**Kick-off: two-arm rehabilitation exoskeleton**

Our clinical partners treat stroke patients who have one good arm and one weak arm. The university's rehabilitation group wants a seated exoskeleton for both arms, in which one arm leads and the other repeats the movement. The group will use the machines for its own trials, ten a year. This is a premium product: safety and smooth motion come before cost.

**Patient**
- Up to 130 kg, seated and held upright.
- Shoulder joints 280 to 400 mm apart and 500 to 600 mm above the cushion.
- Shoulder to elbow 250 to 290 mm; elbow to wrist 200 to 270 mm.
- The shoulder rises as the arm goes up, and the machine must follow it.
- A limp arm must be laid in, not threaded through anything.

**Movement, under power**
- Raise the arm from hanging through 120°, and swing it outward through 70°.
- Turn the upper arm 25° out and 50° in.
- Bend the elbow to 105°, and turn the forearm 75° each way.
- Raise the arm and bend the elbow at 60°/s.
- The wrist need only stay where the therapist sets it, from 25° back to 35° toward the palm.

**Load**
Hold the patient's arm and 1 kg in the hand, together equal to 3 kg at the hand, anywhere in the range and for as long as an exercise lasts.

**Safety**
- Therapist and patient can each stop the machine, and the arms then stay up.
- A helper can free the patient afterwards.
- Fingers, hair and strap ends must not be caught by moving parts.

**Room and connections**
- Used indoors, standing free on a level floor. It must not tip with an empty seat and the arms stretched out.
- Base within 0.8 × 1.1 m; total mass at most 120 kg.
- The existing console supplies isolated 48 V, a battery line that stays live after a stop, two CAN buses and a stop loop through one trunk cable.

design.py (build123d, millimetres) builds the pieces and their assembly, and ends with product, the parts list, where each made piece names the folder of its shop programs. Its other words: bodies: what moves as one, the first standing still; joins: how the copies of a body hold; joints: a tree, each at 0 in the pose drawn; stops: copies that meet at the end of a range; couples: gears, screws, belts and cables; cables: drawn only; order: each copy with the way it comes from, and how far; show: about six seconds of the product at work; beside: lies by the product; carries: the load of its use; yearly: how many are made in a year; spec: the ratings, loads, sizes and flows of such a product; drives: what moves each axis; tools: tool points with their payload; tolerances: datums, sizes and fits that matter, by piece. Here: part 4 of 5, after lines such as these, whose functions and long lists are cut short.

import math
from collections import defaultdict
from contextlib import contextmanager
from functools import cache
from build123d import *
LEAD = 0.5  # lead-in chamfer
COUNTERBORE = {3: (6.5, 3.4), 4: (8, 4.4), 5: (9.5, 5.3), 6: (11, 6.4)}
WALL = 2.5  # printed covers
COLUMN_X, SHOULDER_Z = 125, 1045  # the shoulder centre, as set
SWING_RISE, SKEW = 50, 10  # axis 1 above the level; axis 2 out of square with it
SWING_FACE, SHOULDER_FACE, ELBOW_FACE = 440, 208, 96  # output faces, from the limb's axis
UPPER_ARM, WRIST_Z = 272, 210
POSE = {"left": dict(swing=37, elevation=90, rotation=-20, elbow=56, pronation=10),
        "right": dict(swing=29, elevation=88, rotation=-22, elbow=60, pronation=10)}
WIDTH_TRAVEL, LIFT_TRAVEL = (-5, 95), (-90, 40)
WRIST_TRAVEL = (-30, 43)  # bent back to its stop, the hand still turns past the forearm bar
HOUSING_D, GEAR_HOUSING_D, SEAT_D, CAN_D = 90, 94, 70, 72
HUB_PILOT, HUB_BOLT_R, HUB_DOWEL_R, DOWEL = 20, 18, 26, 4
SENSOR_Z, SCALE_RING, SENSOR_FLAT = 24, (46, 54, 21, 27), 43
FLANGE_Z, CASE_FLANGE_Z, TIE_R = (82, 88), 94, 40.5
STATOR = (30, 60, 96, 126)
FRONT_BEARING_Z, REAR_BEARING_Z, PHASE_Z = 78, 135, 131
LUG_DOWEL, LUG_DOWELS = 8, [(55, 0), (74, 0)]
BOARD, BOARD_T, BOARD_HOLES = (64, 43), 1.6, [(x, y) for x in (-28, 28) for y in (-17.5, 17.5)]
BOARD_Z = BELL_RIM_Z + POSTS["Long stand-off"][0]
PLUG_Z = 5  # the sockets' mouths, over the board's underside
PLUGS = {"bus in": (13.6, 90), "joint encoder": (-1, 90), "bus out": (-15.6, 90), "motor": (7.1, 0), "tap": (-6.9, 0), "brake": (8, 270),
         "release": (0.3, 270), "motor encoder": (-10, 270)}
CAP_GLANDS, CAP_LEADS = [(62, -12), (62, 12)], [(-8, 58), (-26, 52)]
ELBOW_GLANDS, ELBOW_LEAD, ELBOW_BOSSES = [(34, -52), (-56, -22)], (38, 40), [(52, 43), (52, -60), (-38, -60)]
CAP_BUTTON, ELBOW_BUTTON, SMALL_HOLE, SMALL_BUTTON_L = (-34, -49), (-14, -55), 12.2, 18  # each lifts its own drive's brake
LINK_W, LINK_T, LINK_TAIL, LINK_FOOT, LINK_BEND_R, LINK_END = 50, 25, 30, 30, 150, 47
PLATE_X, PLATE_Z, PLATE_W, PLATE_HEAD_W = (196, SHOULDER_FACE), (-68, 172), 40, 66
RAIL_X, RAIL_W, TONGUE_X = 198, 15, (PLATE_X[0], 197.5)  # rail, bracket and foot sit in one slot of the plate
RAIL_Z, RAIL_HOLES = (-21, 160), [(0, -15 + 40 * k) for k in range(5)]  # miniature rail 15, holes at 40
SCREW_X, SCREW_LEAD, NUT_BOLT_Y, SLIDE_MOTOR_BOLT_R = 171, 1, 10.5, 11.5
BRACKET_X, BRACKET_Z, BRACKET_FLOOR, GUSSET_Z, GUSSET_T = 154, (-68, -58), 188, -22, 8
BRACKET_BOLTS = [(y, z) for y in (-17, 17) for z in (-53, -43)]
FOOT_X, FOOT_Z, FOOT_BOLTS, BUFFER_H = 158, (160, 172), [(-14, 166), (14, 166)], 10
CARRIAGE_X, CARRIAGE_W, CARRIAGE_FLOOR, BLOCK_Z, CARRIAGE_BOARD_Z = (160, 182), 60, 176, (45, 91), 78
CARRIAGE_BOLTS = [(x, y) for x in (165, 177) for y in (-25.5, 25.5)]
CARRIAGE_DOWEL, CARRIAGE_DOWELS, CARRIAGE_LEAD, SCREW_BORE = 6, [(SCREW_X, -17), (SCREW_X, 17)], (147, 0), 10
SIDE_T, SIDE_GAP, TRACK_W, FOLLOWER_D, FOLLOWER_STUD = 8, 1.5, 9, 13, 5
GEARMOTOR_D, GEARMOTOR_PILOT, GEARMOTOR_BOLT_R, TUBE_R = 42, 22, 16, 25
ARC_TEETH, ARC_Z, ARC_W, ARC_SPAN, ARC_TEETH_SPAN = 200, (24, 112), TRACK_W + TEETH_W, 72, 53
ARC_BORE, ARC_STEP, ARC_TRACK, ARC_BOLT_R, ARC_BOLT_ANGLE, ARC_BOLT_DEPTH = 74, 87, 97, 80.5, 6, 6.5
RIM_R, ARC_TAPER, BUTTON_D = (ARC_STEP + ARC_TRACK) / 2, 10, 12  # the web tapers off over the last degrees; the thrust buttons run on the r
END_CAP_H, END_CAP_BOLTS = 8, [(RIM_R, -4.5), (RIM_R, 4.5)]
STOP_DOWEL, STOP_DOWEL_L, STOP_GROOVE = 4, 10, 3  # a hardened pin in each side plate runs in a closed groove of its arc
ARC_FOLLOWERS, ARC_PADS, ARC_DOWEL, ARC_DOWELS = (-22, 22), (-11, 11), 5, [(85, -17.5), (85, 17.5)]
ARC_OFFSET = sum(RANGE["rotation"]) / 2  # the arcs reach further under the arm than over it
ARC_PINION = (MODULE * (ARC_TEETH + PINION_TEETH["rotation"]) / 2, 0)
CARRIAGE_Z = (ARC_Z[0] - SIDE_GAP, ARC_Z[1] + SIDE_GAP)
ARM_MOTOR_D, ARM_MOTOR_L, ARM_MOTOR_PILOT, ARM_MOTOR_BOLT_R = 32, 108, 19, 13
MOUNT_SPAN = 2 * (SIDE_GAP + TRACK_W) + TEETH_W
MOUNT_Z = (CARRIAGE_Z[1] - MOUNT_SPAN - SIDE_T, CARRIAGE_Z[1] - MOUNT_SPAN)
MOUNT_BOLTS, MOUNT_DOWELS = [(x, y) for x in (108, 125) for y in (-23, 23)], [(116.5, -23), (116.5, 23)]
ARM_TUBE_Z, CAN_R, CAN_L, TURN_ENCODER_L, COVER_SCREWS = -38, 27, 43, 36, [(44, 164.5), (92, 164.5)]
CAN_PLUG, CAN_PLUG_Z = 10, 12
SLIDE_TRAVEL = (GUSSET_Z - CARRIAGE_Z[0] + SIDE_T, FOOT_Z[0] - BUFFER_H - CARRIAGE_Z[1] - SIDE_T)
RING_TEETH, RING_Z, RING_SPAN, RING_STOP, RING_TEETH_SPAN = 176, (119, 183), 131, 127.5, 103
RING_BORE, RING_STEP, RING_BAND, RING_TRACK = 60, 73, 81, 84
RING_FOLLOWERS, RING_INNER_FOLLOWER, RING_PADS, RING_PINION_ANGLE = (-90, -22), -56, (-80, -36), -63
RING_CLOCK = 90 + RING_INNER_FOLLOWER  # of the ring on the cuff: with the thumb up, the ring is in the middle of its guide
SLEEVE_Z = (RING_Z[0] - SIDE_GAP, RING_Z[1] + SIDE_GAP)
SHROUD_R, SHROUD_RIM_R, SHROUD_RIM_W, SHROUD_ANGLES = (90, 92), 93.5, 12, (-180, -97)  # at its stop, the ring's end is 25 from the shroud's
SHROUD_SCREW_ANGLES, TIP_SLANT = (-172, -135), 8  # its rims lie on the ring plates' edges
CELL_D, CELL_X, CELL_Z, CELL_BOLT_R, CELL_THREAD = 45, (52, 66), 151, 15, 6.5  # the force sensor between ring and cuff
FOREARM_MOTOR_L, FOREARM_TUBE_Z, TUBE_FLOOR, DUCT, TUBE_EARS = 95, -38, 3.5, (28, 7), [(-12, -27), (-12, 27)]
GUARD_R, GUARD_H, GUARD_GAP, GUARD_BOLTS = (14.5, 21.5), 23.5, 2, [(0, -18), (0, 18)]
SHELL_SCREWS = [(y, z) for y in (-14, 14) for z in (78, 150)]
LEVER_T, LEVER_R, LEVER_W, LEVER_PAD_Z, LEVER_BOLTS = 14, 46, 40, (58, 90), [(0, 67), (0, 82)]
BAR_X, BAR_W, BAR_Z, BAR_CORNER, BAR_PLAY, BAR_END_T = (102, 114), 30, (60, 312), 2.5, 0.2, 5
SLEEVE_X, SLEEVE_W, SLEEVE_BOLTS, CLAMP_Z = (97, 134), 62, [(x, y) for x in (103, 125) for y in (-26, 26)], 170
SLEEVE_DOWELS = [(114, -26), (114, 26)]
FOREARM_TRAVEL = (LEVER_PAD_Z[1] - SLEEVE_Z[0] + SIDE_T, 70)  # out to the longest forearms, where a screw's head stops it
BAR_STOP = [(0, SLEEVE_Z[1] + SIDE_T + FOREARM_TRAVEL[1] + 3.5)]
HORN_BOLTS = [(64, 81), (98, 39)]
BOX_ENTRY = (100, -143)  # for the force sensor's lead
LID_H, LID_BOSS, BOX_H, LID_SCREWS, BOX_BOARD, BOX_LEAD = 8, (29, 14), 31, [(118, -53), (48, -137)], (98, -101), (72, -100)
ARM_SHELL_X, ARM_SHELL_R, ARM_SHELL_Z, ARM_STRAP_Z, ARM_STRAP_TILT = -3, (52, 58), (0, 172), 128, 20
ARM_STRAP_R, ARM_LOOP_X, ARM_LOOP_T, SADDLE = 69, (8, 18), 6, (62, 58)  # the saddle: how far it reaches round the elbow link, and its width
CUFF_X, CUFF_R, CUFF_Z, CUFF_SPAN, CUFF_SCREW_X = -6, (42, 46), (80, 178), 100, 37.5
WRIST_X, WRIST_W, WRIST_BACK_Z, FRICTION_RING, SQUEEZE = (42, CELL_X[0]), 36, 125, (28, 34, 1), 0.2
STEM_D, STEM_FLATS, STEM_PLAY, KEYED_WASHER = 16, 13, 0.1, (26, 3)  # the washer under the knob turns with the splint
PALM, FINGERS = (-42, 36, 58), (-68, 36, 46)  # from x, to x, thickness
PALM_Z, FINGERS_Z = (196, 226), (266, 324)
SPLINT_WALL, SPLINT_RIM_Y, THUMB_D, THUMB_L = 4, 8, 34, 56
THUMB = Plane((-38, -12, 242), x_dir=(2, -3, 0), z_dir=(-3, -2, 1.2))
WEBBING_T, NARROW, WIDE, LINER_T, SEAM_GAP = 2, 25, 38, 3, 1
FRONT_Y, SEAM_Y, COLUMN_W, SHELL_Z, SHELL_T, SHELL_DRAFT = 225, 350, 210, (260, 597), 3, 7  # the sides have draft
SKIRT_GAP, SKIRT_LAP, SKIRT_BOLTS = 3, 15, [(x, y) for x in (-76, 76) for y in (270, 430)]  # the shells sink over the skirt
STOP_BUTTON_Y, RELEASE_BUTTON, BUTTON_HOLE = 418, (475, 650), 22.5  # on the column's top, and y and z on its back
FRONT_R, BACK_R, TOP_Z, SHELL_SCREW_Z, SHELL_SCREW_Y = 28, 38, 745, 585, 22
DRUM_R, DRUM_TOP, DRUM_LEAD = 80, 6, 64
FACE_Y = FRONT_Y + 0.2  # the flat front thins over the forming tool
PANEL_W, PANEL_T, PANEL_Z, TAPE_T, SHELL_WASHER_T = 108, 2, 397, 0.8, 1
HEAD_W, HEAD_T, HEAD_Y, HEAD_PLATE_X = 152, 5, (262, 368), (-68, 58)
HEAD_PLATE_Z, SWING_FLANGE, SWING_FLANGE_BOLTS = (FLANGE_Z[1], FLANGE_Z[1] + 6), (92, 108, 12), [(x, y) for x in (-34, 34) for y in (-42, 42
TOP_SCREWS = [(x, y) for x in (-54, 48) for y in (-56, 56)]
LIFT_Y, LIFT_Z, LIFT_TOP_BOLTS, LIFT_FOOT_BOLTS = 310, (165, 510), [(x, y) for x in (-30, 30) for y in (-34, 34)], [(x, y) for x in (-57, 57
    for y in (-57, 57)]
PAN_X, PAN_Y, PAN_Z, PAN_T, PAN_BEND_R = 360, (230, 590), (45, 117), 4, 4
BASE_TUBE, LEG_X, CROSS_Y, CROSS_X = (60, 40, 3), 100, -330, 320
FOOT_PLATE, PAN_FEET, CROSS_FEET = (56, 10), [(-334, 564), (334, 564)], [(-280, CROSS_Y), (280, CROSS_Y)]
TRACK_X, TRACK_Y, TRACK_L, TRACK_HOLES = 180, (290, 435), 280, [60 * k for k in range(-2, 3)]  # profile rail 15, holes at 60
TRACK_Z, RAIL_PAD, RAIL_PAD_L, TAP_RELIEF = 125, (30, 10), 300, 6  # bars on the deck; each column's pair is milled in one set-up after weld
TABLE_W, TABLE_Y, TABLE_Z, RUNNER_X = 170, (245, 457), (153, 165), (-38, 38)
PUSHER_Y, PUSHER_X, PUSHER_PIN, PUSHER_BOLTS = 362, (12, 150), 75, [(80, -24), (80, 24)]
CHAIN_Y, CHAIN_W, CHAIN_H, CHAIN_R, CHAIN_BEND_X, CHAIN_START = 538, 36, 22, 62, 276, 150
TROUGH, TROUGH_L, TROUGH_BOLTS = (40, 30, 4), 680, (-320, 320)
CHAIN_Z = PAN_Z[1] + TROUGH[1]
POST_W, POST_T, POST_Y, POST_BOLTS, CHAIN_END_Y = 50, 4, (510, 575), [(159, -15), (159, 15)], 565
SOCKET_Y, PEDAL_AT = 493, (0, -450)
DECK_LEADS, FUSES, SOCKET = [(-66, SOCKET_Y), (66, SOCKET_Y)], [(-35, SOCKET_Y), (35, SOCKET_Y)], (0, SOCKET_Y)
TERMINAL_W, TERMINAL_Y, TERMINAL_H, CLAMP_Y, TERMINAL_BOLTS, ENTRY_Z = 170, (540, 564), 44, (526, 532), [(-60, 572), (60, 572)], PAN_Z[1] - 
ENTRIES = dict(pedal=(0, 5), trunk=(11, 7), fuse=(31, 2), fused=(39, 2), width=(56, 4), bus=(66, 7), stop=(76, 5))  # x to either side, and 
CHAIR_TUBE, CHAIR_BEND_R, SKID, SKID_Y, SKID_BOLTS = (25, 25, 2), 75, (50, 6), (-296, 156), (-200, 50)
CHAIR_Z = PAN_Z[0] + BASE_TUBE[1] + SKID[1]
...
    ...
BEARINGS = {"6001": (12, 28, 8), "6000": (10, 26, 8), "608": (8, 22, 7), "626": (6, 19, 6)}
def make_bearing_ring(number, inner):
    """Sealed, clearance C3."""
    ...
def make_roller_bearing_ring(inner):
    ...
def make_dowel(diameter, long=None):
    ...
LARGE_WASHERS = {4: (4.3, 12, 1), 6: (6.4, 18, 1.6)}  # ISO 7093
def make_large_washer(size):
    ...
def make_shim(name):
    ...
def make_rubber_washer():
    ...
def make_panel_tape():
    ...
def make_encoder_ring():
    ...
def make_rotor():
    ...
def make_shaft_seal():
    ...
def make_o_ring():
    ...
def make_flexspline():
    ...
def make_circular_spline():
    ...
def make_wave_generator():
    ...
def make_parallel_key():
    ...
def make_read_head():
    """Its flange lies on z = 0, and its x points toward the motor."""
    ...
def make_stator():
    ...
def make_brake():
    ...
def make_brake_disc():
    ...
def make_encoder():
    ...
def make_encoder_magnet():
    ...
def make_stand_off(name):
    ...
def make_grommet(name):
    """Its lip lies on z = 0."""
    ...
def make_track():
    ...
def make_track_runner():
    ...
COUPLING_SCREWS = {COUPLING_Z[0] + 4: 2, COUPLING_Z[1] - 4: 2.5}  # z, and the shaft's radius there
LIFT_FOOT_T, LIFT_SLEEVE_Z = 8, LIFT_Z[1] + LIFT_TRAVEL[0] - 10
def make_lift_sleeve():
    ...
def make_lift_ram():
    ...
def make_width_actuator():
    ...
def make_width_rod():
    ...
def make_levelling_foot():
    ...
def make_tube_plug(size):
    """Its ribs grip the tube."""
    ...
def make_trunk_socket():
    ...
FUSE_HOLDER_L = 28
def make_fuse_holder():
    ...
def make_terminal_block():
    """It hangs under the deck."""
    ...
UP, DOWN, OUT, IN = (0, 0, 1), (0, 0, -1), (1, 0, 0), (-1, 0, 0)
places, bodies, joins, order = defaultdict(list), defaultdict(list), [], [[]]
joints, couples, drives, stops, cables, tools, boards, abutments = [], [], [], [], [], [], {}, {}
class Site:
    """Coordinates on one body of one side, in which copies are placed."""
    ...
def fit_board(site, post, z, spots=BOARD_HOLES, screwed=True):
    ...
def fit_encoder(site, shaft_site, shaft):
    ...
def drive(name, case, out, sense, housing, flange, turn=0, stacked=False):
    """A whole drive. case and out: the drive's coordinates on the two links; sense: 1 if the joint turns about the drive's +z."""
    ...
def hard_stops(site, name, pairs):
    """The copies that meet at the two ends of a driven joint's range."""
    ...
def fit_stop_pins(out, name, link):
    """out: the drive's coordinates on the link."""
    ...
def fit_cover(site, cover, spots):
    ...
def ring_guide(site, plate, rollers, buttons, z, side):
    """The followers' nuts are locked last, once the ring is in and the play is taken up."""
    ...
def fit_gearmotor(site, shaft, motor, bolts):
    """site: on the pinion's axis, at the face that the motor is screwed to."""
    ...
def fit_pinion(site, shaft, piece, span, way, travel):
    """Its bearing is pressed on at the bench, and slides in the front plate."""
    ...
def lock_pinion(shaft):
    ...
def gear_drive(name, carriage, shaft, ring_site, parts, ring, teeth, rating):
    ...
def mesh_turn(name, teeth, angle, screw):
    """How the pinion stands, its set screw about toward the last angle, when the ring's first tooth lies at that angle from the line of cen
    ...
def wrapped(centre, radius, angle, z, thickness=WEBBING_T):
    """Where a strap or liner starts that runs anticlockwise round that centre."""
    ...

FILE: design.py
def fit_liner(site, piece, shell, centre, angle, span):
    radius = LINERS[piece][1][0][1]
    site.fit(piece, place=wrapped(centre, radius, angle, middle(span), LINER_T), to=shell, by="glue", in_place="opened")


def build_base(base):
    deck, level = PAN_Z[1], PAN_Z[0] + BASE_TUBE[1] / 2
    pan = base.fit("Base pan")
    for x in (-LEG_X, LEG_X):
        base.fit("Pan rib", DOWN, 90, Pos(x - PAN_T / 2, 0), pan, "weld")
    ends = [base.fit("Pan end", DOWN, 90, Pos(x, 0), pan, "weld") for x in (-PAN_X, PAN_X - PAN_T)]
    base.fit_all("Rail pad", TRACKS, 0, 20, to=pan, by="weld")
    legs = [base.fit("Base leg", (0, -1, 0), 20, Pos(x, 0, level), pan, "weld") for x in (-LEG_X, LEG_X)]
    cross = base.fit("Cross tube", (0, -1, 0), 20, Pos(0, CROSS_Y, level), legs, "weld")
    for spot, holder in zip(PAN_FEET + CROSS_FEET, [[pan, ends[0]], [pan, ends[1]], cross, cross]):
        base.fit("Foot plate", DOWN, 20, Pos(*spot, PAN_Z[0]), holder, "weld")
    for spot in PAN_FEET + CROSS_FEET:
        with base.group(f"foot {len(places['Levelling foot']) + 1}", DOWN, 25):
            base.fit("Levelling foot", place=Pos(*spot))
            base.fit("Nut M10", UP, 28, Pos(*spot, PAN_Z[0] - FOOT_PLATE[1] - 8.4))
    for side in (-1, 1):
        base.fit("Cross tube plug", (side, 0, 0), 12, Plane((side * CROSS_X, CROSS_Y, level), x_dir=(0, 1, 0), z_dir=(side, 0, 0)), cross)
    base.fit_all("Deck grommet", DECK_LEADS, deck, 8, to=pan)
    for track in TRACKS:
        base.fit("Track", UP, 20, Pos(*track, TRACK_Z))
        base.screws(4, 16, around(track, RAIL_PAD_HOLES), TRACK_Z + 15 - 5.4, sunk=6)
    base.fit("Chain trough", UP, 20, Pos(0, CHAIN_Y, deck + TROUGH[1] / 2))
    base.screws(4, 8, [(x, CHAIN_Y) for x in TROUGH_BOLTS], deck + TROUGH[2], sunk=24)
    base.fit("Trunk socket", UP, 45, Pos(*SOCKET, deck))
    base.fit_all("Lock nut M25", [SOCKET], deck - PAN_T, 80, side=-1)
    base.fit_all("Fuse holder", FUSES, deck, FUSE_HOLDER_L + 2)
    base.fit_all("Lock nut M12", FUSES, deck - PAN_T, 80, side=-1)
    base.fit("Terminal block", DOWN, 80)
    base.screws(4, 6, TERMINAL_BOLTS, deck - PAN_T - 2, side=-1, sunk=70)
    return legs[::-1]


def build_column(side):
    base, deck = Site(side, "base"), PAN_Z[1]
    table = base.at(Pos(COLUMN_X, 0), "table")
    column = table.at(body="column")
    for x in RUNNER_X:
        table.step([table.copy("Track runner", Pos(x, y, TRACK_Z)) for y in TRACK_Y], OUT, 280)
    pusher = base.unit("Width actuator", "Width actuator rod", base.at(body="table"), UP, 30, Pos(0, PUSHER_Y, deck))
    base.screws(4, 8, around((0, PUSHER_Y), PUSHER_BOLTS), deck + 3, sunk=22)
    table.fit("Column table", UP, 20)
    table.screws(4, 12, RUNNER_BOLTS + [(PUSHER_PIN, PUSHER_Y)], TABLE_Z[1] - COUNTERBORE[4][1], sunk=5)
    lift = table.unit("Lift sleeve", "Lift ram", column, UP, 20, Pos(0, LIFT_Y))
    table.screws(6, 20, around((0, LIFT_Y), LIFT_FOOT_BOLTS), LIFT_Z[0] + LIFT_FOOT_T)
    table.fit("Skirt", UP, 360)
    table.screws(4, 14, SKIRT_BOLTS, TABLE_Z[1] + SKIRT_FOOT_T, sunk=150)
    swing = column.at(SWING_DRIVE)
    with column.group("head", UP, 20):
        floor = column.fit("Head floor")
        cheeks = [column.fit("Head cheek", UP, 20, Pos(x, 0), floor, "weld") for x in both(HEAD_W - HEAD_T)]
        swing.fit_all("Grommet", HEAD_LEADS, HEAD_PLATE_Z[0], 10, side=-1, to=swing.fit("Head plate", DOWN, 20, to=cheeks, by="weld"))
    column.screws(6, 16, around((0, LIFT_Y), LIFT_TOP_BOLTS), LIFT_Z[1] + HEAD_T)
    for site, parent, name, axis, travel, unit, force in ((table, base, "width", OUT, WIDTH_TRAVEL, pusher, 300),
        (column, table, "lift", UP, LIFT_TRAVEL, lift, 1500)):
        joint = site.joint(name, "slide", parent, axis, travel)
        drives.append({"joint": joint, "by": unit, "rated": force, "peak": force, "speed": 10, "brake": True})  # the brake is a self-locking screw
        stops.extend({"joint": joint, "at": end, "between": unit} for end in travel)

    link = column.at(AXIS_1 * Rot(0, 0, POSE[side]["swing"]), "shoulder link")
    with swing.group("swing drive", DOWN, 120):
        drive("swing", swing, link.at(SWING_HUB), -1, "Swing housing", "Swing flange")
    swing.screws(6, 12, SWING_FLANGE_BOLTS, FLANGE_Z[0], side=-1, sunk=80)
    with swing.group("column top", DOWN, 140):
        top = column.fit("Column top")
        swing.fit_all("Insert M4", TOP_SCREWS, HEAD_PLATE_Z[0], 14, to=top)
        for place in SHELL_SCREWS_AT[-1] + SHELL_SCREWS_AT[1]:
            column.at(place).fit_all("Insert M4", CENTRE, -SHELL_T, 14, to=top)
        column.fit_all("Stop button", [(0, STOP_BUTTON_Y)], TOP_Z, 45)
        column.fit_all("Lock nut M22", [(0, STOP_BUTTON_Y)], TOP_Z - SHELL_T, 45, side=-1)
        column.fit_all("Release button", [(RELEASE_BUTTON[1], 0)], RELEASE_PAD[1], 40, ALONG_Y)
        column.fit_all("Lock nut M22", [(RELEASE_BUTTON[1], 0)], RELEASE_PAD[0], 26, ALONG_Y, -1)
    swing.screws(4, 12, TOP_SCREWS, HEAD_PLATE_Z[1])
    swing.fit("Drum", DOWN, 60, to=top, by="glue")
    for way, piece in ((1, "Rear shell"), (-1, "Front shell")):
        shell = column.fit(piece, (0, way, 0), 170)
        for place in SHELL_SCREWS_AT[way]:
            column.at(place).fit("Rubber washer", UP, 5)
            column.at(place).screws(4, 10, CENTRE, SHELL_WASHER_T, kind="Button screw")
    panel = column.at(Plane((0, FACE_Y - TAPE_T - PANEL_T, PANEL_Z), x_dir=UP, z_dir=(0, 1, 0)))
    panel.fit("Column panel", DOWN, 40, to=panel.fit("Panel tape", DOWN, 10, to=shell, by="glue"), by="glue")
    table.fit("Chain post", (0, 1, 0), 90, Plane((0, POST_Y[0], TABLE_Z[0]), x_dir=UP, z_dir=(0, 1, 0)))
    table.screws(5, 12, POST_BOLTS, POST_Y[0] + POST_T, ALONG_Y, sunk=60)
    base.step([base.copy("Cable chain", Pos(0, CHAIN_Y)), table.copy("Cable chain end", Pos(0, CHAIN_Y))], (0, 1, 0), 80)
    base.screws(4, 8, [(CHAIN_FOOT_X, CHAIN_Y)], CHAIN_Z + 3, sunk=20)
    table.screws(4, 8, [(0, CHAIN_END_Y)], POST_TOP + POST_T, sunk=20)
    return base, table, column, swing, link


def build_shoulder(link):
    foot, skewed = link.at(Pos(0, 0, -SWING_FACE)), link.at(Rot(0, -SKEW, 0))
    with foot.group("shoulder link", UP, 12):
        bar = foot.fit("Shoulder link")
        fit_stop_pins(link.at(SWING_HUB), "swing", bar)
        skewed.fit_all("Lug dowel", LAP_DOWELS, LAP_X - LUG_DOWEL, 12, ALONG_X, to=bar)
    foot.screws(5, 35, HUB_BOLTS, LINK_T)
    for place in LINK_CLIPS:
        foot.at(place).fit("Cable clip", UP, 10)
        foot.at(place).screws(4, 8, CENTRE, 1.5)
    plate = skewed.at(Rot(POSE[link.side]["elevation"], 0, 0), "slide plate")
    face = Plane((SHOULDER_FACE, 0, 0), x_dir=DOWN, z_dir=OUT)
    case = skewed.at(face)
    cap = case.at(Rot(0, 0, 90))
    with case.group("elevation drive", UP, 40):
        drive("elevation", case, plate.at(face), 1, "Lug housing", "Cap flange", 90, stacked=True)
        cap.fit_all("Gland", CAP_GLANDS, FLANGE_Z[0], 12, side=-1)
        fit_cover(cap, "Cap", CAP_BOSSES)
    skewed.screws(6, 40, LAP_BOLTS, LAP_X - LINK_T, ALONG_X, -1, "Countersunk screw")
    return case, plate


def fit_arc_plate(site, piece):
    """Gives the plate and its stop pin."""
    plate = site.fit(piece)
    ring_guide(site, plate, ARC_ROLLERS, ARC_BUTTONS, SIDE_T, 1)
    site.fit_all("Large grommet", [CARRIAGE_LEAD], SIDE_T, 12, to=plate)
    return plate, *site.fit_all("Stop dowel", [(RIM_R, 0)], SIDE_T + SIDE_GAP + STOP_GROOVE - LEAD - STOP_DOWEL_L, 10, to=plate)


def build_upper_arm(plate):
    turn = POSE[plate.side]["rotation"]
    carriage, spindle = plate.at(body="carriage"), plate.at(Pos(SCREW_X, 0), "slide screw")
    arcs = plate.at(Rot(0, 0, turn), "arcs")
    rims = arcs.at(Rot(0, 0, -ARC_OFFSET))
    rear, front = carriage.at(Pos(0, 0, CARRIAGE_Z[0] - SIDE_T)), carriage.at(Pos(0, 0, CARRIAGE_Z[1] + SIDE_T) * Rot(180, 0, 0))
    motor_face = carriage.at(Pos(*ARC_PINION, MOUNT_Z[0]))
    shaft = motor_face.at(mesh_turn("rotation", ARC_TEETH, turn - ARC_OFFSET, 180), "arm pinion")
    on_rail = Plane((RAIL_X, 0, 0), x_dir=UP, z_dir=IN)
    hub = plate.at(Plane((SHOULDER_FACE, 0, 0), x_dir=DOWN, z_dir=OUT))
    with plate.group("slide plate", IN, 12):
        fit_stop_pins(hub, "elevation", plate.fit("Slide plate"))
    hub.screws(5, 12, HUB_BOLTS, -4.5, side=-1, sunk=6)
    plate.fit("Arm rail", IN, 15, on_rail)
    plate.screws(3, 12, RAIL_HOLES, RAIL_X - 10 + 4.4, ALONG_X, -1, sunk=5)
    for z in BLOCK_Z:
        carriage.fit("Arm runner", UP, 170, on_rail.location * Pos(z, 0))
    with carriage.group("slide carriage", IN, 15):
        block = carriage.fit("Slide carriage")
        for z, side in zip(CARRIAGE_Z, (-1, 1)):
            carriage.fit_all("Plate dowel", CARRIAGE_DOWELS, z - side * CARRIAGE_DOWEL, 10, side=side, to=block)
    carriage.screws(3, 10, BLOCK_BOLTS, CARRIAGE_FLOOR, ALONG_X, -1, sunk=17)
    boards[f"{plate.side} rotation"] = fit_board(carriage.at(Plane((CARRIAGE_X[0], 0, CARRIAGE_BOARD_Z), x_dir=DOWN, z_dir=IN)), "Short stand-off", 0)

    sensor, at_front = carriage.at(Pos(*ARC_PINION, CARRIAGE_Z[1] + SIDE_T)), shaft.at(Pos(0, 0, MOUNT_SPAN + 2 * SIDE_T))
    with carriage.group("front arc plate", UP, 160):
        front_plate, pin = fit_arc_plate(front, "Front arc plate")
        sensor.unit("Turn encoder", "Turn encoder hub", at_front, UP, 8)
        sensor.screws(3, 12, GEARMOTOR_BOLTS, -SIDE_T, side=-1)
        can = sensor.fit("Sensor can", UP, 42)
        sensor.screws(4, 10, CENTRE, CAN_L - COUNTERBORE[4][1], sunk=5)
        for side in (-1, 1):
            sensor.fit_all("Can plug", [(CAN_PLUG_Z, 0)], side * CAN_R, 8, ALONG_Y, side, can)
        pinion = fit_pinion(motor_face, shaft, "Arm pinion", MOUNT_SPAN, DOWN, 25)
        with carriage.group("motor mount", DOWN, 40):
            carriage.fit_all("Dowel", MOUNT_DOWELS, CARRIAGE_Z[1] - DOWEL, 8, to=carriage.fit("Motor mount"))
            parts = fit_gearmotor(motor_face, shaft, "Arm gearmotor", ARM_MOTOR_BOLTS)
        carriage.screws(4, 45, MOUNT_BOLTS, MOUNT_Z[0], side=-1)
        lock_pinion(shaft)
    front.screws(4, 16, CARRIAGE_BOLTS, 0, side=-1, kind="Countersunk screw")
    with arcs.group("arcs", path=[arcs.way((0, 0, -TRACK_W)), carriage.way((-220, 0, 0))]):
        link = arcs.fit("Elbow link")
        arcs.fit_all("Lug dowel", ELBOW_LAP_DOWELS, ELBOW_LAP_X[1] - LUG_DOWEL, 12, ALONG_X, to=link)
        for z, side in zip(CRANK_BOSS_Z, (-1, 1)):
            arcs.fit_all("Arc dowel", ARC_DOWELS, z - side * ARC_DOWEL, 8, side=side, to=link)
        toothed = rims.fit("Front arc", path=[arcs.way((0, 0, ARC_DOWEL + LEAD)), arcs.way((120, 0, 0))])
        rims.fit("Rear arc", DOWN, 20)
        arcs.screws(5, 60, ARC_BOLTS, REAR_WEB_Z[0] + ARC_BOLT_DEPTH, side=-1, sunk=14)
        for end in (rims.at(end) for z in ARC_MIDDLES for end in arc_ends(z)):
            end.fit("End cap", UP, 10)
            end.screws(3, 8, END_CAP_BOLTS, END_CAP_H - 4, sunk=4)
    with carriage.group("rear arc plate", DOWN, 70):
        rear_plate, _ = fit_arc_plate(rear, "Rear arc plate")
    rear.screws(4, 16, CARRIAGE_BOLTS, 0, side=-1, kind="Countersunk screw")
    hard_stops(arcs, "rotation", [(toothed, pin)] * 2)
    gear_drive("rotation", carriage, shaft, arcs, [*parts, pinion], toothed, ARC_TEETH, {"rated": 26, "peak": 41, "speed": 43, "brake": True})

    screw, nut = spindle.copy("Ball screw"), rear.copy("Ball nut", Pos(SCREW_X, 0))
    plate.step([screw, nut], DOWN, 250)
    rear.screws(3, 10, NUT_BOLTS, -4, side=-1)
    lower = plate.at(Pos(SCREW_X, 0, FOOT_Z[0]))
    with plate.group("slide foot", UP, 25):
        foot = plate.fit("Slide foot")
        outer, _ = lower.unit("Bearing 626 outer ring", "Bearing 626 inner ring", lower.at(body="slide screw"), DOWN, 10)
        buffer = lower.fit("Buffer", DOWN, 10, to=foot, by="glue")
    plate.screws(4, 12, FOOT_BOLTS, PLATE_X[1] - COUNTERBORE[4][1], ALONG_X, sunk=5)
    spindle.fit("Lock nut M6", UP, 12, Pos(0, 0, FOOT_Z[0] + BEARINGS["626"][2]))
    upper = plate.at(Pos(SCREW_X, 0, BRACKET_Z[0]))
    with plate.group("slide bracket", DOWN, 60):
        bracket = plate.fit("Slide bracket")
        motor = upper.unit("Slide motor", "Slide motor shaft", upper.at(body="slide screw"), DOWN, 18)
        plate.screws(3, 14, SLIDE_MOTOR_BOLTS, BRACKET_Z[1], sunk=30)
        spindle.fit("Coupling", UP, 50)
    plate.screws(4, 16, BRACKET_BOLTS, BRACKET_FLOOR, ALONG_X, -1, sunk=130)
    for z, radius in COUPLING_SCREWS.items():
        spindle.screws(3, 4, [(0, z)], radius + 4, radial(180), kind="Set screw", sunk=14)
    joins.append([outer, foot, "glue"])
    for half, way in zip(POSE, (plate.hand, -plate.hand)):
        carriage.fit(f"Carriage cover {half}", (0, way, 0), 110)
        carriage.screws(3, 8, COVER_SCREWS, way * (CARRIAGE_W / 2 + WALL), ALONG_Y, way, "Button screw")
    slide = carriage.joint("slide", "slide", plate, UP, SLIDE_TRAVEL)
    couples.append({"follows": spindle.joint("slide screw", "hinge", plate, UP), "drive": slide, "ratio": -360 / SCREW_LEAD * plate.hand,
                    "between": [screw, nut], "unit": True})
    drives.append({"joint": slide, "by": motor, "rated": 200, "peak": 450, "speed": 60, "brake": True})
    stops.extend({"joint": slide, "at": end, "between": pair} for end, pair in zip(SLIDE_TRAVEL, ([rear_plate, bracket], [front_plate, buffer])))
    return carriage, arcs

def build_elbow(arcs):
    elbow = arcs.at(Pos(0, 0, UPPER_ARM))
    bar = elbow.at(Rot(-POSE[arcs.side]["elbow"], 0, 0), "forearm bar")
    face = Plane((ELBOW_FACE, 0, 0), x_dir=DOWN, z_dir=OUT)
    case = elbow.at(face)
    with case.group("elbow drive", UP, 60):
        drive("elbow", case, bar.at(face), -1, "Lug housing", "Elbow flange")
        case.fit_all("Gland", ELBOW_GLANDS, FLANGE_Z[0], 12, side=-1)
        fit_cover(case, "Elbow cover", ELBOW_BOSSES)
    arcs.screws(6, 20, ELBOW_LAP_BOLTS, ELBOW_LAP_X[0] + COUNTERBORE[6][1], ALONG_X, -1, sunk=7)
    with bar.group("elbow lever", IN, 30):
        lever = bar.fit("Elbow lever")
        fit_stop_pins(bar.at(face), "elbow", lever)
    bar.at(face).screws(5, 16, HUB_BOLTS, -8.5, side=-1, sunk=6)
    rail = bar.fit("Forearm bar", UP, 40)
    bar.screws(6, 25, LEVER_BOLTS, LEVER_X[0] + COUNTERBORE[6][1], ALONG_X, -1, sunk=7)
    shell = arcs.fit("Arm shell", IN, 140)
    arcs.screws(5, 16, SHELL_SCREWS, SHELL_SCREW_X, ALONG_X, -1, "Countersunk screw", sunk=50)
    fit_liner(arcs, "Arm liner", shell, ARM_SHELL_X, -ARM_LINER_SPAN, ARM_LINER_Z)
    leg = wrapped(ARM_LOOP_X[1] - ARM_LOOP_T / 2, ARM_STRAP_R, 90, 0).location
    loop = arcs.at(ARM_STRAP_PLANE * leg * strip_end(ARM_STRAP_END[::-1], WEBBING_T).inverse())
    webbing = loop.fit("Arm strap", in_place="threaded")
    loop.at(strip_end(RIVET_RUNS, WEBBING_T)).fit("Strap rivet", DOWN, 5, to=webbing, by="crimp")
    return case, bar, lever, rail


def fit_spaced(site, piece, spots, way, travel):
    with site.group(piece.lower(), way, travel):
        site.fit_all("Spacer tube", spots, 0, length(SLEEVE_Z) + 2, to=site.fit(piece), by="glue")


def build_forearm(bar, lever, rail):
    turn = POSE[bar.side]["pronation"] - 90
    slider = bar.at(body="forearm carriage")
    ring_site = bar.at(Rot(0, 0, turn), "ring")
    hand, rim = ring_site.at(body="hand"), ring_site.at(Rot(0, 0, RING_CLOCK))
    rear, between, front = [slider.at(Pos(0, 0, z)) for z in (SLEEVE_Z[0] - SIDE_T, *SLEEVE_Z)]
    shaft = rear.at(AT_PINION * mesh_turn("pronation", RING_TEETH, turn + RING_CLOCK - RING_PINION_ANGLE, -90), "forearm pinion")
    sensor, at_front = front.at(AT_PINION * Pos(0, 0, SIDE_T)), shaft.at(Pos(0, 0, length(SLEEVE_Z) + 2 * SIDE_T))
    with slider.group("forearm carriage", UP, 360):
        rear_plate = rear.fit("Rear ring plate")
        ring_guide(rear, rear_plate, RING_ROLLERS, RING_BUTTONS, SIDE_T, 1)
        parts = fit_gearmotor(rear.at(AT_PINION), shaft, "Forearm gearmotor", GEARMOTOR_BOLTS)
        with slider.group("bar sleeve", UP, 20):
            sleeve = slider.fit("Bar sleeve")
            for z, side in zip(SLEEVE_Z, (-1, 1)):
                slider.fit_all("Dowel", SLEEVE_DOWELS, z - side * DOWEL, 8, side=side, to=sleeve)
        rear.screws(4, 16, SLEEVE_BOLTS, 0, side=-1)
        fit_spaced(between, "Ring guard", HORN_BOLTS, UP, 20)
        with ring_site.group("ring", UP, 100):
            toothed = rim.fit("Forearm ring")
            heads = [rim.screws(3, 5, [(0, RING_Z[1] - TRACK_W / 2)], RING_TRACK, radial(side * RING_STOP))[0] for side in (1, -1)]
            ring_site.fit("Force sensor", UP, 60)
            ring_site.screws(4, 14, CELL_BOLTS, CELL_SCREW_X, ALONG_X, sunk=8)
        parts.append(fit_pinion(rear.at(AT_PINION), shaft, "Forearm pinion", length(SLEEVE_Z), UP, 90))
        lock_pinion(shaft)
        fit_spaced(between, "Ring shroud", SHROUD_BOLTS, (*polar(1, middle(SHROUD_ANGLES)), 0), 80)
        guard = between.at(AT_PINION)
        guard.fit("Pinion guard", UP, 90)
        guard.screws(3, 30, GUARD_BOLTS, GUARD_H, sunk=42)
        with front.group("front ring plate", UP, 40):
            front_plate = front.fit("Front ring plate")
            rollers = ring_guide(front, front_plate, RING_ROLLERS, RING_BUTTONS, 0, -1)
            boards[f"{bar.side} pronation"] = fit_board(front.at(Plane((*BOX_BOARD, 0), x_dir=(0, -bar.hand, 0), z_dir=DOWN)), "Short stand-off", 0)
            with front.group("forearm box", DOWN, 32):
                box = front.fit("Forearm box")
                front.fit_all("Insert M3", LID_SCREWS, 0, 10, to=box)
                front.fit_all("Grommet", [BOX_ENTRY], -BOX_H, 10, side=-1, to=box)
        front.screws(4, 16, SLEEVE_BOLTS, SIDE_T)
        front.screws(4, 80, HORN_BOLTS + SHROUD_BOLTS, SIDE_T)
        for angle in SHROUD_SCREW_ANGLES:
            between.screws(3, 10, SHROUD_SCREWS, SHROUD_RIM_R, radial(angle), kind="Countersunk screw")
        fit_encoder(sensor, at_front, parts[2])
        tube = slider.at(AT_PINION)
        with tube.group("motor tube", DOWN, 150):
            tube.fit("Motor tube")
            tube.fit_all("Gland", TUBE_GLAND, FOREARM_TUBE_Z, 12, side=-1)
            tube.fit("Lock nut M16", UP, 190, Pos(*TUBE_GLAND[0], FOREARM_TUBE_Z + TUBE_FLOOR) * Rot(0, 0, 30))
        tube.screws(3, 10, TUBE_EARS, SLEEVE_Z[0] - SIDE_T - 4, side=-1)
    gear_drive("pronation", slider, shaft, ring_site, parts, toothed, RING_TEETH, {"rated": 8, "peak": 13, "speed": 180})
    hard_stops(ring_site, "pronation", zip(heads, (rollers[1], rollers[0])))
    end, = bar.screws(4, 10, BAR_STOP, BAR_X[0], ALONG_X, -1)
    bar.fit("Bar end", UP, 10)
    bar.screws(4, 12, BAR_END_BOLTS, BAR_Z[1] + BAR_END_T, kind="Countersunk screw")
    knob, = slider.fit_all("Clamp knob", [(0, CLAMP_Z)], BAR_X[1] + 25, 28, ALONG_X)
    slide = slider.joint("forearm length", "slide", bar, UP, FOREARM_TRAVEL, holds_by=[knob, rail])
    stops.extend({"joint": slide, "at": at, "between": pair} for at, pair in zip(FOREARM_TRAVEL, ([rear_plate, lever], [front_plate, end])))

    block = ring_site.fit("Wrist block", UP, 170)
    ring_site.screws(4, 16, WRIST_SCREWS, WRIST_X[0], ALONG_X, -1, "Countersunk screw")
    cuff = ring_site.fit("Forearm cuff", UP, 160)
    ring_site.screws(4, 12, CUFF_SCREWS, CUFF_SCREW_X, ALONG_X, -1, "Countersunk screw", sunk=4)
    fit_liner(ring_site, "Cuff liner", cuff, CUFF_X, -CUFF_LINER_SPAN, CUFF_Z)
    for z in (CUFF_Z[0] + WIDE / 2 + 6, CUFF_Z[1] - WIDE / 2 - 6):
        ring_site.fit("Cuff strap", place=wrapped(CUFF_X, CUFF_R[1], 50, z), to=cuff, by="sew", in_place="wound")
    with hand.group("splint", IN, 60):
        spine = hand.fit("Wrist spine")
        pin, = hand.fit_all("Stop dowel", WRIST_STOP, SPINE_X[0], 18, ALONG_X, to=spine)
        lining, = hand.fit_all("Friction ring", PIVOT, WRIST_FACE_X, 16, ALONG_X, to=spine, by="glue")
        hand.fit("Palm plate", UP, 40)
        hand.screws(4, 10, SPINE_SCREWS, PALM_PLATE_X[1], ALONG_X, kind="Countersunk screw")
        splint = hand.fit("Hand splint", (0, 1, 0), 70)
        hand.screws(4, 10, PALM_SCREWS, PALM_HEAD_Y, ALONG_Y, kind="Countersunk screw", sunk=5)
        for piece, (start, _, thickness), span in (("Palm liner", PALM, PALM_Z), ("Finger liner", FINGERS, FINGERS_Z)):
            fit_liner(hand, piece, splint, start + thickness / 2, 270 - LINER_WRAP, span)
        hand.fit("Palm strap", place=wrapped(PALM[1] - PALM[2] / 2, PALM[2] / 2, 50, middle(PALM_Z)), to=splint, by="sew", in_place="wound")
        for z in (FINGERS_Z[0] + NARROW / 2 + 2, FINGERS_Z[1] - NARROW / 2 - 2):
            hand.fit("Finger strap", place=wrapped(FINGERS[1] - FINGERS[2] / 2 - 18, FINGERS[2] / 2, 270, z), to=splint, by="sew", in_place="wound")
        hand.at(THUMB).fit("Thumb strap", place=wrapped(0, THUMB_D / 2, 10, THUMB_L - 11), to=splint, by="sew", in_place="wound")
    hand.fit_all("Keyed washer", PIVOT, WRIST_X[1], 6, ALONG_X)
    hand.fit_all("Wrist knob", PIVOT, WRIST_X[1] + KEYED_WASHER[1], 14, ALONG_X)
    wrist = hand.at(Pos(0, 0, WRIST_Z)).joint("wrist", "hinge", ring_site, OUT, WRIST_TRAVEL, holds_by=[lining, block])  # the knob squeezes the lining
    stops.extend({"joint": wrist, "at": at, "between": [pin, block]} for at in WRIST_TRAVEL)
    front.fit("Forearm lid", UP, 20, Pos(0, 0, SIDE_T))
    front.screws(3, 18, LID_SCREWS, SIDE_T + LID_H - COUNTERBORE[3][1], sunk=4)
    tools.append({"on": splint, "at": hand.point(-20, 0, 280), "payload_kg": 3})  # 1 kg in the hand, and the patient's arm as 2 kg more
    return slider, ring_site


def upholstered(site, name, spots):
    board = site.fit(f"{name} board")
    site.fit_all("Tee nut", spots, PLY, 12, to=board)
    foam = site.fit(f"{name} foam", UP, 10, to=board, by="glue")
    return site.fit(f"{name} cover", UP, 70, to=[board, foam], by="glue")  # its edge is stapled to the board


def fit_anchor(site, piece):
    site.fit(piece, UP, 10)
    site.fit_all("Large washer M6", CENTRE, ANCHOR_T, 15)
    site.screws(6, 16, CENTRE, ANCHOR_T + LARGE_WASHERS[6][2], kind="Button screw")


def build_chair(base, legs):
    size, covers = CHAIR_TUBE[0], {}
    for side, leg in zip(POSE, legs):
        half = Site(side, "base", Pos(LEG_X, 0))
        spots, rear = [(0, y) for y in SKID_BOLTS], UPRIGHT_Y + size
        half.fit_all("Rivet nut M8", spots, CHAIR_Z - SKID[1], 20, to=leg, by="crimp")
        with half.group("chair frame", UP, 20):
            skid = half.fit("Skid", place=Pos(0, 0, CHAIR_Z - SKID[1]))
            upright = half.fit("Upright", UP, 20, Pos(0, UPRIGHT_Y + size / 2), skid, "weld")
            half.fit("Seat rail", (0, -1, 0), 60, to=[skid, upright], by="weld")
            half.fit("Upright plug", UP, 12, Pos(0, UPRIGHT_Y + size / 2, UPRIGHT_TOP), upright)
            half.fit_all("Rivet nut M6", [(BELT_BOLT_Z, 0)], rear, 16, ALONG_Y, to=upright, by="crimp")
        half.screws(8, 25, spots, CHAIR_Z)
    seat_site, back = base.at(Pos(0, *SEAT_AT)), base.at(Plane((0, UPRIGHT_Y, BACK_Z), x_dir=OUT, z_dir=(0, -1, 0)))
    for site, name, spots, more in ((back, "Back", BACK_BOLTS, HARNESS_BOLTS), (seat_site, "Seat", SEAT_BOLTS, [])):
        with site.group(name.lower(), UP, 20):
            covers[name] = upholstered(site, name, spots + more)
        site.screws(6, 14, spots, -CHAIR_TUBE[2], side=-1, sunk=size)
    for side in POSE:
        fit_anchor(Site(side, "base", HARNESS_ANCHOR), "Harness anchor")
    harness = base.at(HARNESS).fit("Harness", in_place="threaded")
    for side in POSE:
        belt = Site(side, "base")
        buckle, _ = belt.at(BUCKLE_AT).unit("Buckle", "Buckle tongue", belt.at(BUCKLE_AT), UP, 15)
        joins.append([buckle, harness, "sew"])
        fit_anchor(belt.at(BELT_ANCHOR), "Belt anchor")
        belt.fit("Belt", place=BELT, in_place="threaded")
        belt.fit("Lap strap", OUT, 20, Plane((BACK[0] / 2 + CLOTH + WEBBING_T, UPRIGHT_Y - 22, LAP_STRAP_Z), x_dir=DOWN, z_dir=IN), covers["Back"], "sew")
    return covers["Seat"]


def build():
    base = Site("", "base")
    legs = build_base(base)
    columns = [build_column(side) for side in POSE]
    for floor, table, column, swing, link in columns:
        shoulder, plate = build_shoulder(link)
        carriage, arcs = build_upper_arm(plate)
        elbow, bar, lever, rail = build_elbow(arcs)
        slider, cuff = build_forearm(bar, lever, rail)
        wire_column(floor, table, column, swing)
        wire_shoulder(swing, link, shoulder, plate, carriage)
        wire_arm(shoulder, carriage, elbow, slider, cuff)
    base.fit("Foot switch", UP, 40, Pos(*PEDAL_AT))
    wire_pedal(base)
    return build_chair(base, legs)


# ======== Cables
def cable(diameter, finish, *stretches):
    cables.append({"d": diameter, "finish": finish, "through": [point for stretch in stretches for point in stretch]})


def back(points):
    return [[body, at, [-v for v in heading]] for body, at, heading in points[::-1]]


def socket(board, name, bend=0, way=-1, heading=None):
    """How a cable ends in a driver's socket, after a bend from below (or above) if one is given."""
    along, angle = PLUGS[name]
    out_x, out_y = polar(1, angle)
    x, y = (out_x * (BOARD[0] / 2 + 0.5), along) if angle in (0, 180) else (along, out_y * (BOARD[1] / 2 + 0.5))
    return board.own(*[(x + bend * out_x, y + bend * out_y, PLUG_Z + way * bend, (0, 0, -way))] * bool(bend), (x, y, PLUG_Z, heading or (-out_x, -out_y, 0)))


def bus(board, case, x):
    """The name of the bus socket that lies toward that side of the drive."""
    return "bus in" if x * Vector(board.way(OUT)).dot(Vector(case.way(OUT))) > 0 else "bus out"


def helix(case, radius, angles, zs):
    """Round the site's z: past a motor case, or as a coil of slack."""
    steps, slope = max(1, round(abs(length(angles)) / 45)), length(zs) / (radius * math.radians(length(angles)))
    turn = math.copysign(1, length(angles))
    places_on_it = [(angles[0] + length(angles) * k / steps, zs[0] + length(zs) * k / steps) for k in range(steps + 1)]
    return case.route(*[(*polar(radius, angle), z, (*polar(turn, angle + 90), turn * slope)) for angle, z in places_on_it])


def is_turned(board, case):
    return bus(board, case, 1) != "bus in"


def through_flange(case, x, y, below=4, above=8):
    return case.route((x, y, FLANGE_Z[0] - below, UP), (x, y, FLANGE_Z[1] + above, UP))


def read_head(case):
    return case.route((-SENSOR_FLAT - 8, 0, SENSOR_Z + 17, UP))


def wire_drive(board):
    """Phases, brake and motor encoder."""
    motor = board.at(Pos(0, 0, -BOARD_Z))
    cable(3.5, DARK, motor.own((19, 0, STATOR[3], (1, 0, 0.9)), (STATOR[1] / 2, 0, PHASE_Z, OUT), (CAN_D / 2, 0, PHASE_Z, OUT),
                               (48, 1, PHASE_Z + 12, (0, 0.1, 1))), socket(board, "motor", 13))
    cable(2, DARK, motor.own((8, -26.8, 152, (0, -1, 0)), (8, -33.5, 159, UP)), socket(board, "brake", 11))
    cable(2, DARK, motor.own((-8, -10.3, 164, (-0.3, -1, 0)), (-10, -22, 164, (0, -1, 0))), socket(board, "motor encoder", 7.5))


def wire_brake_tail(board):
    """A small motor's sheath ends at its plug; the cores of its brake go on over the board."""
    x, y, top = PLUGS["brake"][0], -BOARD[1] / 2, PLUG_Z + 10
    cable(1.5, DARK, board.own((BOARD[0] / 2 + 1, PLUGS["motor"][0] - 1, PLUG_Z + 3, UP), (25, 0, top, (-1, -0.5, 0)), (x + 1, y + 1, top, (-0.3, -1, 0))),
          socket(board, "brake", 4.5, 1))


def terminal(base, name):
    """How a cable ends, through the clamp bar."""
    return base.route(*[(ENTRIES[name][0], y, ENTRY_Z, (0, 1, 0)) for y in (CLAMP_Y[0] - 2, TERMINAL_Y[0])])


def wire_column(base, table, column, swing):
    board, lead, deck, inside = boards[f"{base.side} swing"], DECK_LEADS[1], PAN_Z[1], CHAIN_H / 2
    under_deck = lambda name, x, y: back(terminal(base, name)) + base.route(*[(lead[0] + x, lead[1] + y, z, UP) for z in (deck - 10, deck)])
    cable(BUS_D, DARK, base.route((5, SOCKET_Y, deck - 16, (0.1, 0.3, -1))), terminal(base, "trunk"))
    for name, x in (("fuse", -2), ("fused", 2)):
        cable(2, DARK, base.route((FUSES[1][0] + x, SOCKET_Y, deck - FUSE_HOLDER_L, DOWN), (ENTRIES[name][0], SOCKET_Y + 12, ENTRY_Z, (0, 1, 0))), terminal(base, name))
    chain = [(CHAIN_START, CHAIN_Z + inside + 1, OUT), (CHAIN_BEND_X, CHAIN_Z + inside, OUT), (CHAIN_BEND_X + CHAIN_R - inside, CHAIN_Z + CHAIN_R, UP),
             (CHAIN_BEND_X, CHAIN_Z + 2 * CHAIN_R - inside, IN)]

    def through_chain(y, x):
        """And from its moving end down, and in under the skirt."""
        return base.route(*[(along, y, z, way) for along, z, way in chain]) + table.route(
            (-POST_W / 2, y, chain[-1][1], IN), (x - 13, y - 9, 233, (0, -0.5, -1)), (x - 2, 513, 182, DOWN), (x, 490, 150, (0, -1, 0)), (x, 467, 178, UP))

    cable(BUS_D, ORANGE, under_deck("bus", 0, 4), base.route((70, 528, 157, (0.4, 1, 0.1)), (108, CHAIN_Y + 8, 159, OUT)), through_chain(CHAIN_Y + 8, -37),
          table.route((-52, 432, 218, (-0.4, -1, 0.3))), helix(table.at(Pos(-32, 412)), 28, (225, 900), (232, 430)), socket(board, bus(board, swing, -1), 30, 1))
    (release_y, release_z), button_z = RELEASE_BUTTON, TOP_Z - 40
    cable(5, DARK, under_deck("stop", 5, -4), base.route((80, 514, 157, (0.5, 1, 0.1)), (108, CHAIN_Y - 8, 159, OUT)), through_chain(CHAIN_Y - 8, -29),
          table.route((-52, 432, 227, (-0.4, -1, 0.3))), helix(table.at(Pos(-32, 412)), 28, (225, 765), (241, 399)),
          column.route((-48, 452, 500, UP), (-44, 452, 600, UP), (0, STOP_BUTTON_Y, button_z, UP)))
    cable(2, DARK, column.route((0, release_y - 36, release_z, (0, -1, 0))), swing.route((-48, 30, 138, (0.6, 0.8, 0.1))), socket(board, "release", 9))
    cable(4, DARK, base.route((PUSHER_X[0] + 20, PUSHER_Y + 18, deck + 12, (0, 1, 0)), (26, 410, deck + 19, (0, 1, 0)), (34, 452, deck + 24, (0.6, 1, 0))),
          back(under_deck("width", -5, -4)))
    cable(4, DARK, table.route((20, LIFT_Y + 50, 200, (0, 1, 0))), helix(table.at(Pos(42, 405)), 22, (180, -585), (220, 440)), socket(board, "tap", 16, 1))
    wire_drive(board)
    cable(3, DARK, read_head(swing), through_flange(swing, *HEAD_LEADS[0]), helix(swing, 42, (205, 245), (122, 148)), socket(board, "joint encoder", 12))


ROTATION_LEAD_X = CARRIAGE_BOARD_Z - CARRIAGE_Z[0] + SIDE_T  # the rear plate's grommet, seen from the rotation's driver


def wire_shoulder(swing, link, case, plate, carriage):
    side, foot = link.side, link.at(Pos(0, 0, -SWING_FACE))
    below, board, upper, turned = boards[f"{side} swing"], boards[f"{side} elevation"], boards[f"{side} slide"], is_turned(boards[f"{side} elevation"], case)
    clips = [point for place in LINK_CLIPS for point in foot.at(place).route((-10, 14, 6.5, OUT), (10, 14, 6.5, OUT))]
    gland = lambda x: case.route((x, CAP_GLANDS[0][0], FLANGE_Z[0] - 26, UP), (x, CAP_GLANDS[0][0], FLANGE_Z[1] + 4, UP)) + socket(board, bus(board, case, x),
        30)
    cable(BUS_D, ORANGE, back(socket(below, bus(below, swing, 1), 30)),
          swing.route((38, -44, 118, (1, 0.55, -0.7)), (DRUM_LEAD, 0, FLANGE_Z[0], DOWN), (DRUM_LEAD, 0, -4, DOWN)),
          foot.route((14, -36, 104, (0.6, 1, 0.15))), clips, case.route((130, 40, -20, (-1, 0.3, 0.3)), (48, 62, 22, (-1, 0.1, 0.3))), gland(12))
    wire_drive(board)
    cable(4, DARK, back(socket(board, "tap", 13, 1)), socket(upper, "tap"))
    (low, x_hole), white_hole = [(-y, x) for x, y in CAP_LEADS]
    cable(3, DARK, read_head(case), through_flange(case, low + 2.2, x_hole), helix(case, 42, (160, 115), (114, 148)), socket(board, "joint encoder", 12))
    cable(4, WHITE_LEAD, back(socket(upper, "motor", 14)), case.route((-52, -16, 150, DOWN)) if turned else helix(case, 54, (-20, -135), (162, 120)),
          back(through_flange(case, white_hole[0] + 0.6, white_hole[1] + 1.6)),
          case.route((-72, -24, 60, (-1, 0.1, -0.15)), (-132, 2, 38, (0, 0.75, -0.65)), (-80, 44, 6, (1, 0.55, -0.3))),
          plate.route((SCREW_X + 22, 44, -84, (-0.8, -1, 0)), (SCREW_X + 4, 15.5, -82, (-0.25, -1, 0))))
    cable(3, WHITE_LEAD, back(socket(upper, "motor encoder", 10)), helix(case, 46, (-115, -140), (165, 135)),
          back(through_flange(case, white_hole[0] - 1, white_hole[1] - 2.4)),
          case.route((-72, -27.6, 59, (-1, 0.1, -0.15)), (-132, -0.5, 35, (0, 0.75, -0.65)), (-79, 41, 4, (1, 0.55, -0.3))),
          plate.route((SCREW_X + 19, 45, -88, (-0.8, -1, 0)), (SCREW_X + 3, 12.6, -94, (-0.25, -1, 0))))
    wire_brake_tail(upper)
    cable(2, DARK, case.at(Rot(0, 0, 90)).route((*CAP_BUTTON, FLANGE_Z[0] + SMALL_BUTTON_L, UP)), case.route((22, -38, 146, (-1, 0, 0.8))),
          socket(board, "release", 9))
    turning = boards[f"{side} rotation"]
    cable(4, DARK, back(socket(upper, bus(upper, case, -1), 18, 1)[1:]), case.route((-27, 39, 196, (-0.8, 0.2, -0.8)), (-54, 16, 145, (-0.2, -0.6, -1))),
          back(through_flange(case, low, x_hole - 2)),
          case.route((-82, 20, 40, (-0.2, 1, -0.8))), plate.route((200, 84, -50, (-1, 0, -0.2))),
          carriage.route((146, 38, -56, (-0.2, -1, 0)), (*CARRIAGE_LEAD, -16, UP)),
          turning.own((ROTATION_LEAD_X, -2.3, PLUG_Z, (-1, -0.1, 0))), socket(turning, "tap"))


def wire_arm(shoulder, carriage, case, slider, cuff):
    side, tube = case.side, slider.at(AT_PINION)
    above, turning, board, last = (boards[f"{side} {name}"] for name in ("elevation", "rotation", "elbow", "pronation"))
    gland = lambda x, y: case.route((x, y, FLANGE_Z[0] - 26, UP), (x, y, FLANGE_Z[1] + 4, UP))
    cable(BUS_D, ORANGE, back(shoulder.route((-12, CAP_GLANDS[0][0], FLANGE_Z[0] - 26, UP), (-12, CAP_GLANDS[0][0], FLANGE_Z[1] + 4, UP)) + socket(above,
        bus(above, shoulder, -12), 30)),
          shoulder.route((14, 90, 18, (1, 0.5, 0)), (90, 50, 62, (0.4, -1, 0.5))),
          case.route((104, -126, 116, (-0.8, -0.7, -0.4)), (36, -160, 44, (-0.4, 0.1, -1)), (30, -96, 0, (0, 1, 0))), gland(*ELBOW_GLANDS[0]),
          socket(board, bus(board, case, 1), 30))
    cable(BUS_D - 1, ORANGE, back(gland(*ELBOW_GLANDS[1]) + case.route((-38, -36, 126, (0.7, -0.45, 1))) + socket(board, bus(board, case, -1), 26)),
          case.route((-42, -66, 16, (0.45, -1, -0.1))),
          tube.route((34, 30, -110, (-0.6, -1, -0.1)), (*TUBE_GLAND[0], FOREARM_TUBE_Z - 26, UP), (*TUBE_GLAND[0], FOREARM_TUBE_Z + 8, UP),
                     (DUCT[0] - 1, 0.5, 14, UP), (DUCT[0] - 1, -0.5, 70, UP), (DUCT[0] - 1.5, -0.5, SLEEVE_Z[1] - BOX_H - 6, UP)),
                     socket(last, bus(last, slider.at(Rot(0, 0, 90)), -1)))
    wire_drive(board)
    cable(3, DARK, read_head(case), helix(case, 52, (150, 70), (60, 66)), through_flange(case, *ELBOW_LEAD, below=2),
          helix(case, 41, (20, -70), (112, 146)), socket(board, "joint encoder", 11))
    cable(2, DARK, case.route((*ELBOW_BUTTON, FLANGE_Z[0] + SMALL_BUTTON_L, UP)), helix(case, 40, (-125, -240), (135, 160)), socket(board, "release", 9))
    wire_brake_tail(turning)
    pinion = carriage.at(Pos(*ARC_PINION))
    from_motor = lambda y: pinion.own((ARM_MOTOR_D / 2 - 1.4, y, -3, (1, 0, 0.6)))
    cable(3, DARK, from_motor(-3), turning.own((ROTATION_LEAD_X, 2.3, PLUG_Z, (-1, 0.1, 0))), socket(turning, "motor"))
    cable(3, DARK, from_motor(3), turning.own((ROTATION_LEAD_X - 5, -0.5, PLUG_Z + 4, IN), (14, -21, 10, (-1, -0.3, -0.1))),
          socket(turning, "motor encoder", heading=(-1, 0.3, -0.2)))
    cable(3, DARK, pinion.route((GEARMOTOR_D / 2, 0, CARRIAGE_Z[1] + SIDE_T + CAN_LEAD_Z, OUT), (27, 0, CARRIAGE_Z[1] + SIDE_T + CAN_LEAD_Z, OUT)),
          carriage.route((152, 0, 137, DOWN), (*CARRIAGE_LEAD, CARRIAGE_Z[1] + 2, DOWN)),
          turning.own((-18, 22, 14, (1, 0.6, 0))), socket(turning, "joint encoder", heading=(1, -0.5, -0.4)))
    cable(3, DARK, tube.route((GEARMOTOR_D / 2 - 0.5, 4, 50, (0.6, 0, 1)), (DUCT[0] + 3, 4, 85, UP), (DUCT[0] + 4.5, 1, SLEEVE_Z[1] - BOX_H + 1, UP)),
          slider.route((70, -136, 166, (1, -0.9, 0.3)) if side == "left" else (71, -110, 165, (0.7, 1, 0.1))),
          socket(last, "motor", heading=(-1, -0.6, -0.1) if side == "left" else (0.4, -0.3, -0.3)))
    cable(3, DARK, tube.route((GEARMOTOR_D / 2 - 1.5, -4.5, 26, (0.6, 0, 1)), (DUCT[0] + 2, -4.7, 60, UP), (DUCT[0] + 2, -4.5, SLEEVE_Z[1] - BOX_H, UP)),
          slider.route((76, -131, 169, (1, -0.4, -0.1)), (107, -130, 163, (1, 0.7, 0)) if side == "left" else (107, -138, 169, (1, 0.3, 0))),
          socket(last, "motor encoder", heading=(-slider.hand, 0.1, -0.4)))
    cable(2, DARK, tube.route((10.5, 7.7, SLEEVE_Z[1] + SIDE_T + 7, (1, 0.7, 0))), slider.route((*BOX_LEAD, SLEEVE_Z[1] + SIDE_T - 3, DOWN)),
          socket(last, "joint encoder"))
    floor = SLEEVE_Z[1] - BOX_H
    cable(3, DARK, cuff.route((54, 0, CELL_Z - CELL_D / 2, DOWN), (54, 0, 108, DOWN), (46, 0, CUFF_Z[0], (-0.2, 0, -1))),  # a loop that follows the ring's turn
          slider.route((-8, -84, 30, (0, -1, -0.3)), (30, -150, 40, (1, -0.4, 0.5)), (*BOX_ENTRY, floor - 36, UP), (*BOX_ENTRY, floor + 5, UP)),
          *([] if side == "left" else [slider.route((97, -110, floor + 8, (0.1, 1, -0.1)), (123, -66, floor + 8, (-0.4, 1, 0.5)))]),
          socket(last, "tap", heading=(-1, 0, -0.5) if side == "left" else (-1, 0.6, 0)))


def wire_pedal(base):
    x, y = PEDAL_AT
    cable(5, DARK, base.route((x, y + 50, 10, (0, 1, 0)), (x, y + 110, 2.5, (0, 1, 0)), (x, SOCKET_Y - 90, 2.5, (0, 1, 0))), terminal(base, "pedal"))


def copies(name, piece):
    return [place * piece for place in places[name]]


if __name__ == "__main__":
    SEAT_COVER = build()
    assembly = Compound(children=[
        *copies("Base pan", make_base_pan()),  # Base pan
        *copies("Pan rib", make_pan_rib()),  # Pan rib
        *copies("Pan end", make_pan_end()),  # Pan end
        *copies("Rail pad", make_rail_pad()),  # Rail pad
        *copies("Base leg", make_base_leg()),  # Base leg
        *copies("Cross tube", make_cross_tube()),  # Cross tube
        *copies("Foot plate", make_foot_plate()),  # Foot plate
        *copies("Levelling foot", make_levelling_foot()),  # Levelling foot

        *copies("Nut M10", make_nut(10, 16, 8.4)),  # Nut M10
        *copies("Cross tube plug", make_tube_plug(BASE_TUBE)),  # Cross tube plug
        *copies("Deck grommet", make_grommet("Deck grommet")),  # Deck grommet
        *copies("Track", make_track()),  # Track
        *copies("Chain trough", make_chain_trough()),  # Chain trough
        *copies("Trunk socket", make_trunk_socket()),  # Trunk socket
        *copies("Lock nut M25", make_nut(25, 30, 4)),  # Lock nut M25
        *copies("Fuse holder", make_fuse_holder()),  # Fuse holder
        *copies("Lock nut M12", make_nut(12, 14, 3)),  # Lock nut M12
        *copies("Terminal block", make_terminal_block()),  # Terminal block
        *copies("Track runner", make_track_runner()),  # Track runner
        *copies("Width actuator", make_width_actuator()),  # Width actuator
        *copies("Width actuator rod", make_width_rod()),  # Width actuator rod
        *copies("Column table", make_column_table()),  # Column table
        *copies("Lift sleeve", make_lift_sleeve()),  # Lift sleeve
        *copies("Lift ram", make_lift_ram()),  # Lift ram
        *copies("Skirt", make_skirt()),  # Skirt
        *copies("Head floor", make_head_floor()),  # Head floor
        *copies("Head cheek", make_head_cheek()),  # Head cheek
        *copies("Head plate", make_head_plate()),  # Head plate
        *copies("Grommet", make_grommet("Grommet")),  # Grommet
        *copies("Swing housing", make_swing_housing()),  # Swing housing
        *copies("Swing flange", make_swing_flange()),  # Swing flange
        *copies("Roller bearing outer ring", make_roller_bearing_ring(inner=False)),  # Roller bearing outer ring
        *copies("Roller bearing inner ring", make_roller_bearing_ring(inner=True)),  # Roller bearing inner ring
        *copies("Outer shim", make_shim("Outer shim")),  # Outer shim
        *copies("Inner shim", make_shim("Inner shim")),  # Inner shim
        *copies("Hub", make_hub()),  # Hub
        *copies("Dowel", make_dowel(DOWEL)),  # Dowel
        *copies("Cup flange", make_cup_flange()),  # Cup flange
        *copies("Encoder ring", make_encoder_ring()),  # Encoder ring
        *copies("Gear housing", make_gear_housing()),  # Gear housing
        *copies("O-ring", make_o_ring()),  # O-ring
        *copies("Flexspline", make_flexspline()),  # Flexspline
        *copies("Circular spline", make_circular_spline()),  # Circular spline
        *copies("Read head", make_read_head()),  # Read head
        *copies("Motor case", make_motor_case()),  # Motor case
        *copies("Bearing 6001 outer ring", make_bearing_ring("6001", inner=False)),  # Bearing 6001 outer ring
        *copies("Bearing 6001 inner ring", make_bearing_ring("6001", inner=True)),  # Bearing 6001 inner ring
        *copies("Stator", make_stator()),  # Stator
        *copies("Rotor shaft", make_rotor_shaft()),  # Rotor shaft
        *copies("Rotor", make_rotor()),  # Rotor
        *copies("Shaft seal", make_shaft_seal()),  # Shaft seal
        *copies("Bearing 6000 outer ring", make_bearing_ring("6000", inner=False)),  # Bearing 6000 outer ring
        *copies("Bearing 6000 inner ring", make_bearing_ring("6000", inner=True)),  # Bearing 6000 inner ring
        *copies("Lead bush", make_grommet("Lead bush")),  # Lead bush
        *copies("End bell", make_end_bell()),  # End bell
        *copies("Long stand-off", make_stand_off("Long stand-off")),  # Long stand-off
        *copies("Wave generator", make_wave_generator()),  # Wave generator
        *copies("Parallel key", make_parallel_key()),  # Parallel key
        *copies("Large washer M4", make_large_washer(4)),  # Large washer M4
        *copies("Brake", make_brake()),  # Brake
        *copies("Brake disc", make_brake_disc()),  # Brake disc
        *copies("Encoder", make_encoder()),  # Encoder
        *copies("Encoder magnet", make_encoder_magnet()),  # Encoder magnet
        *copies("Driver board", make_driver_board()),  # Driver board
        *copies("Column top", make_column_top()),  # Column top
        *copies("Insert M4", make_insert(4)),  # Insert M4
        *copies("Drum", make_drum()),  # Drum
        *copies("Rear shell", make_rear_shell()),  # Rear shell
        *copies("Rubber washer", make_rubber_washer()),  # Rubber washer
        *copies("Front shell", make_front_shell()),  # Front shell
        *copies("Panel tape", make_panel_tape()),  # Panel tape
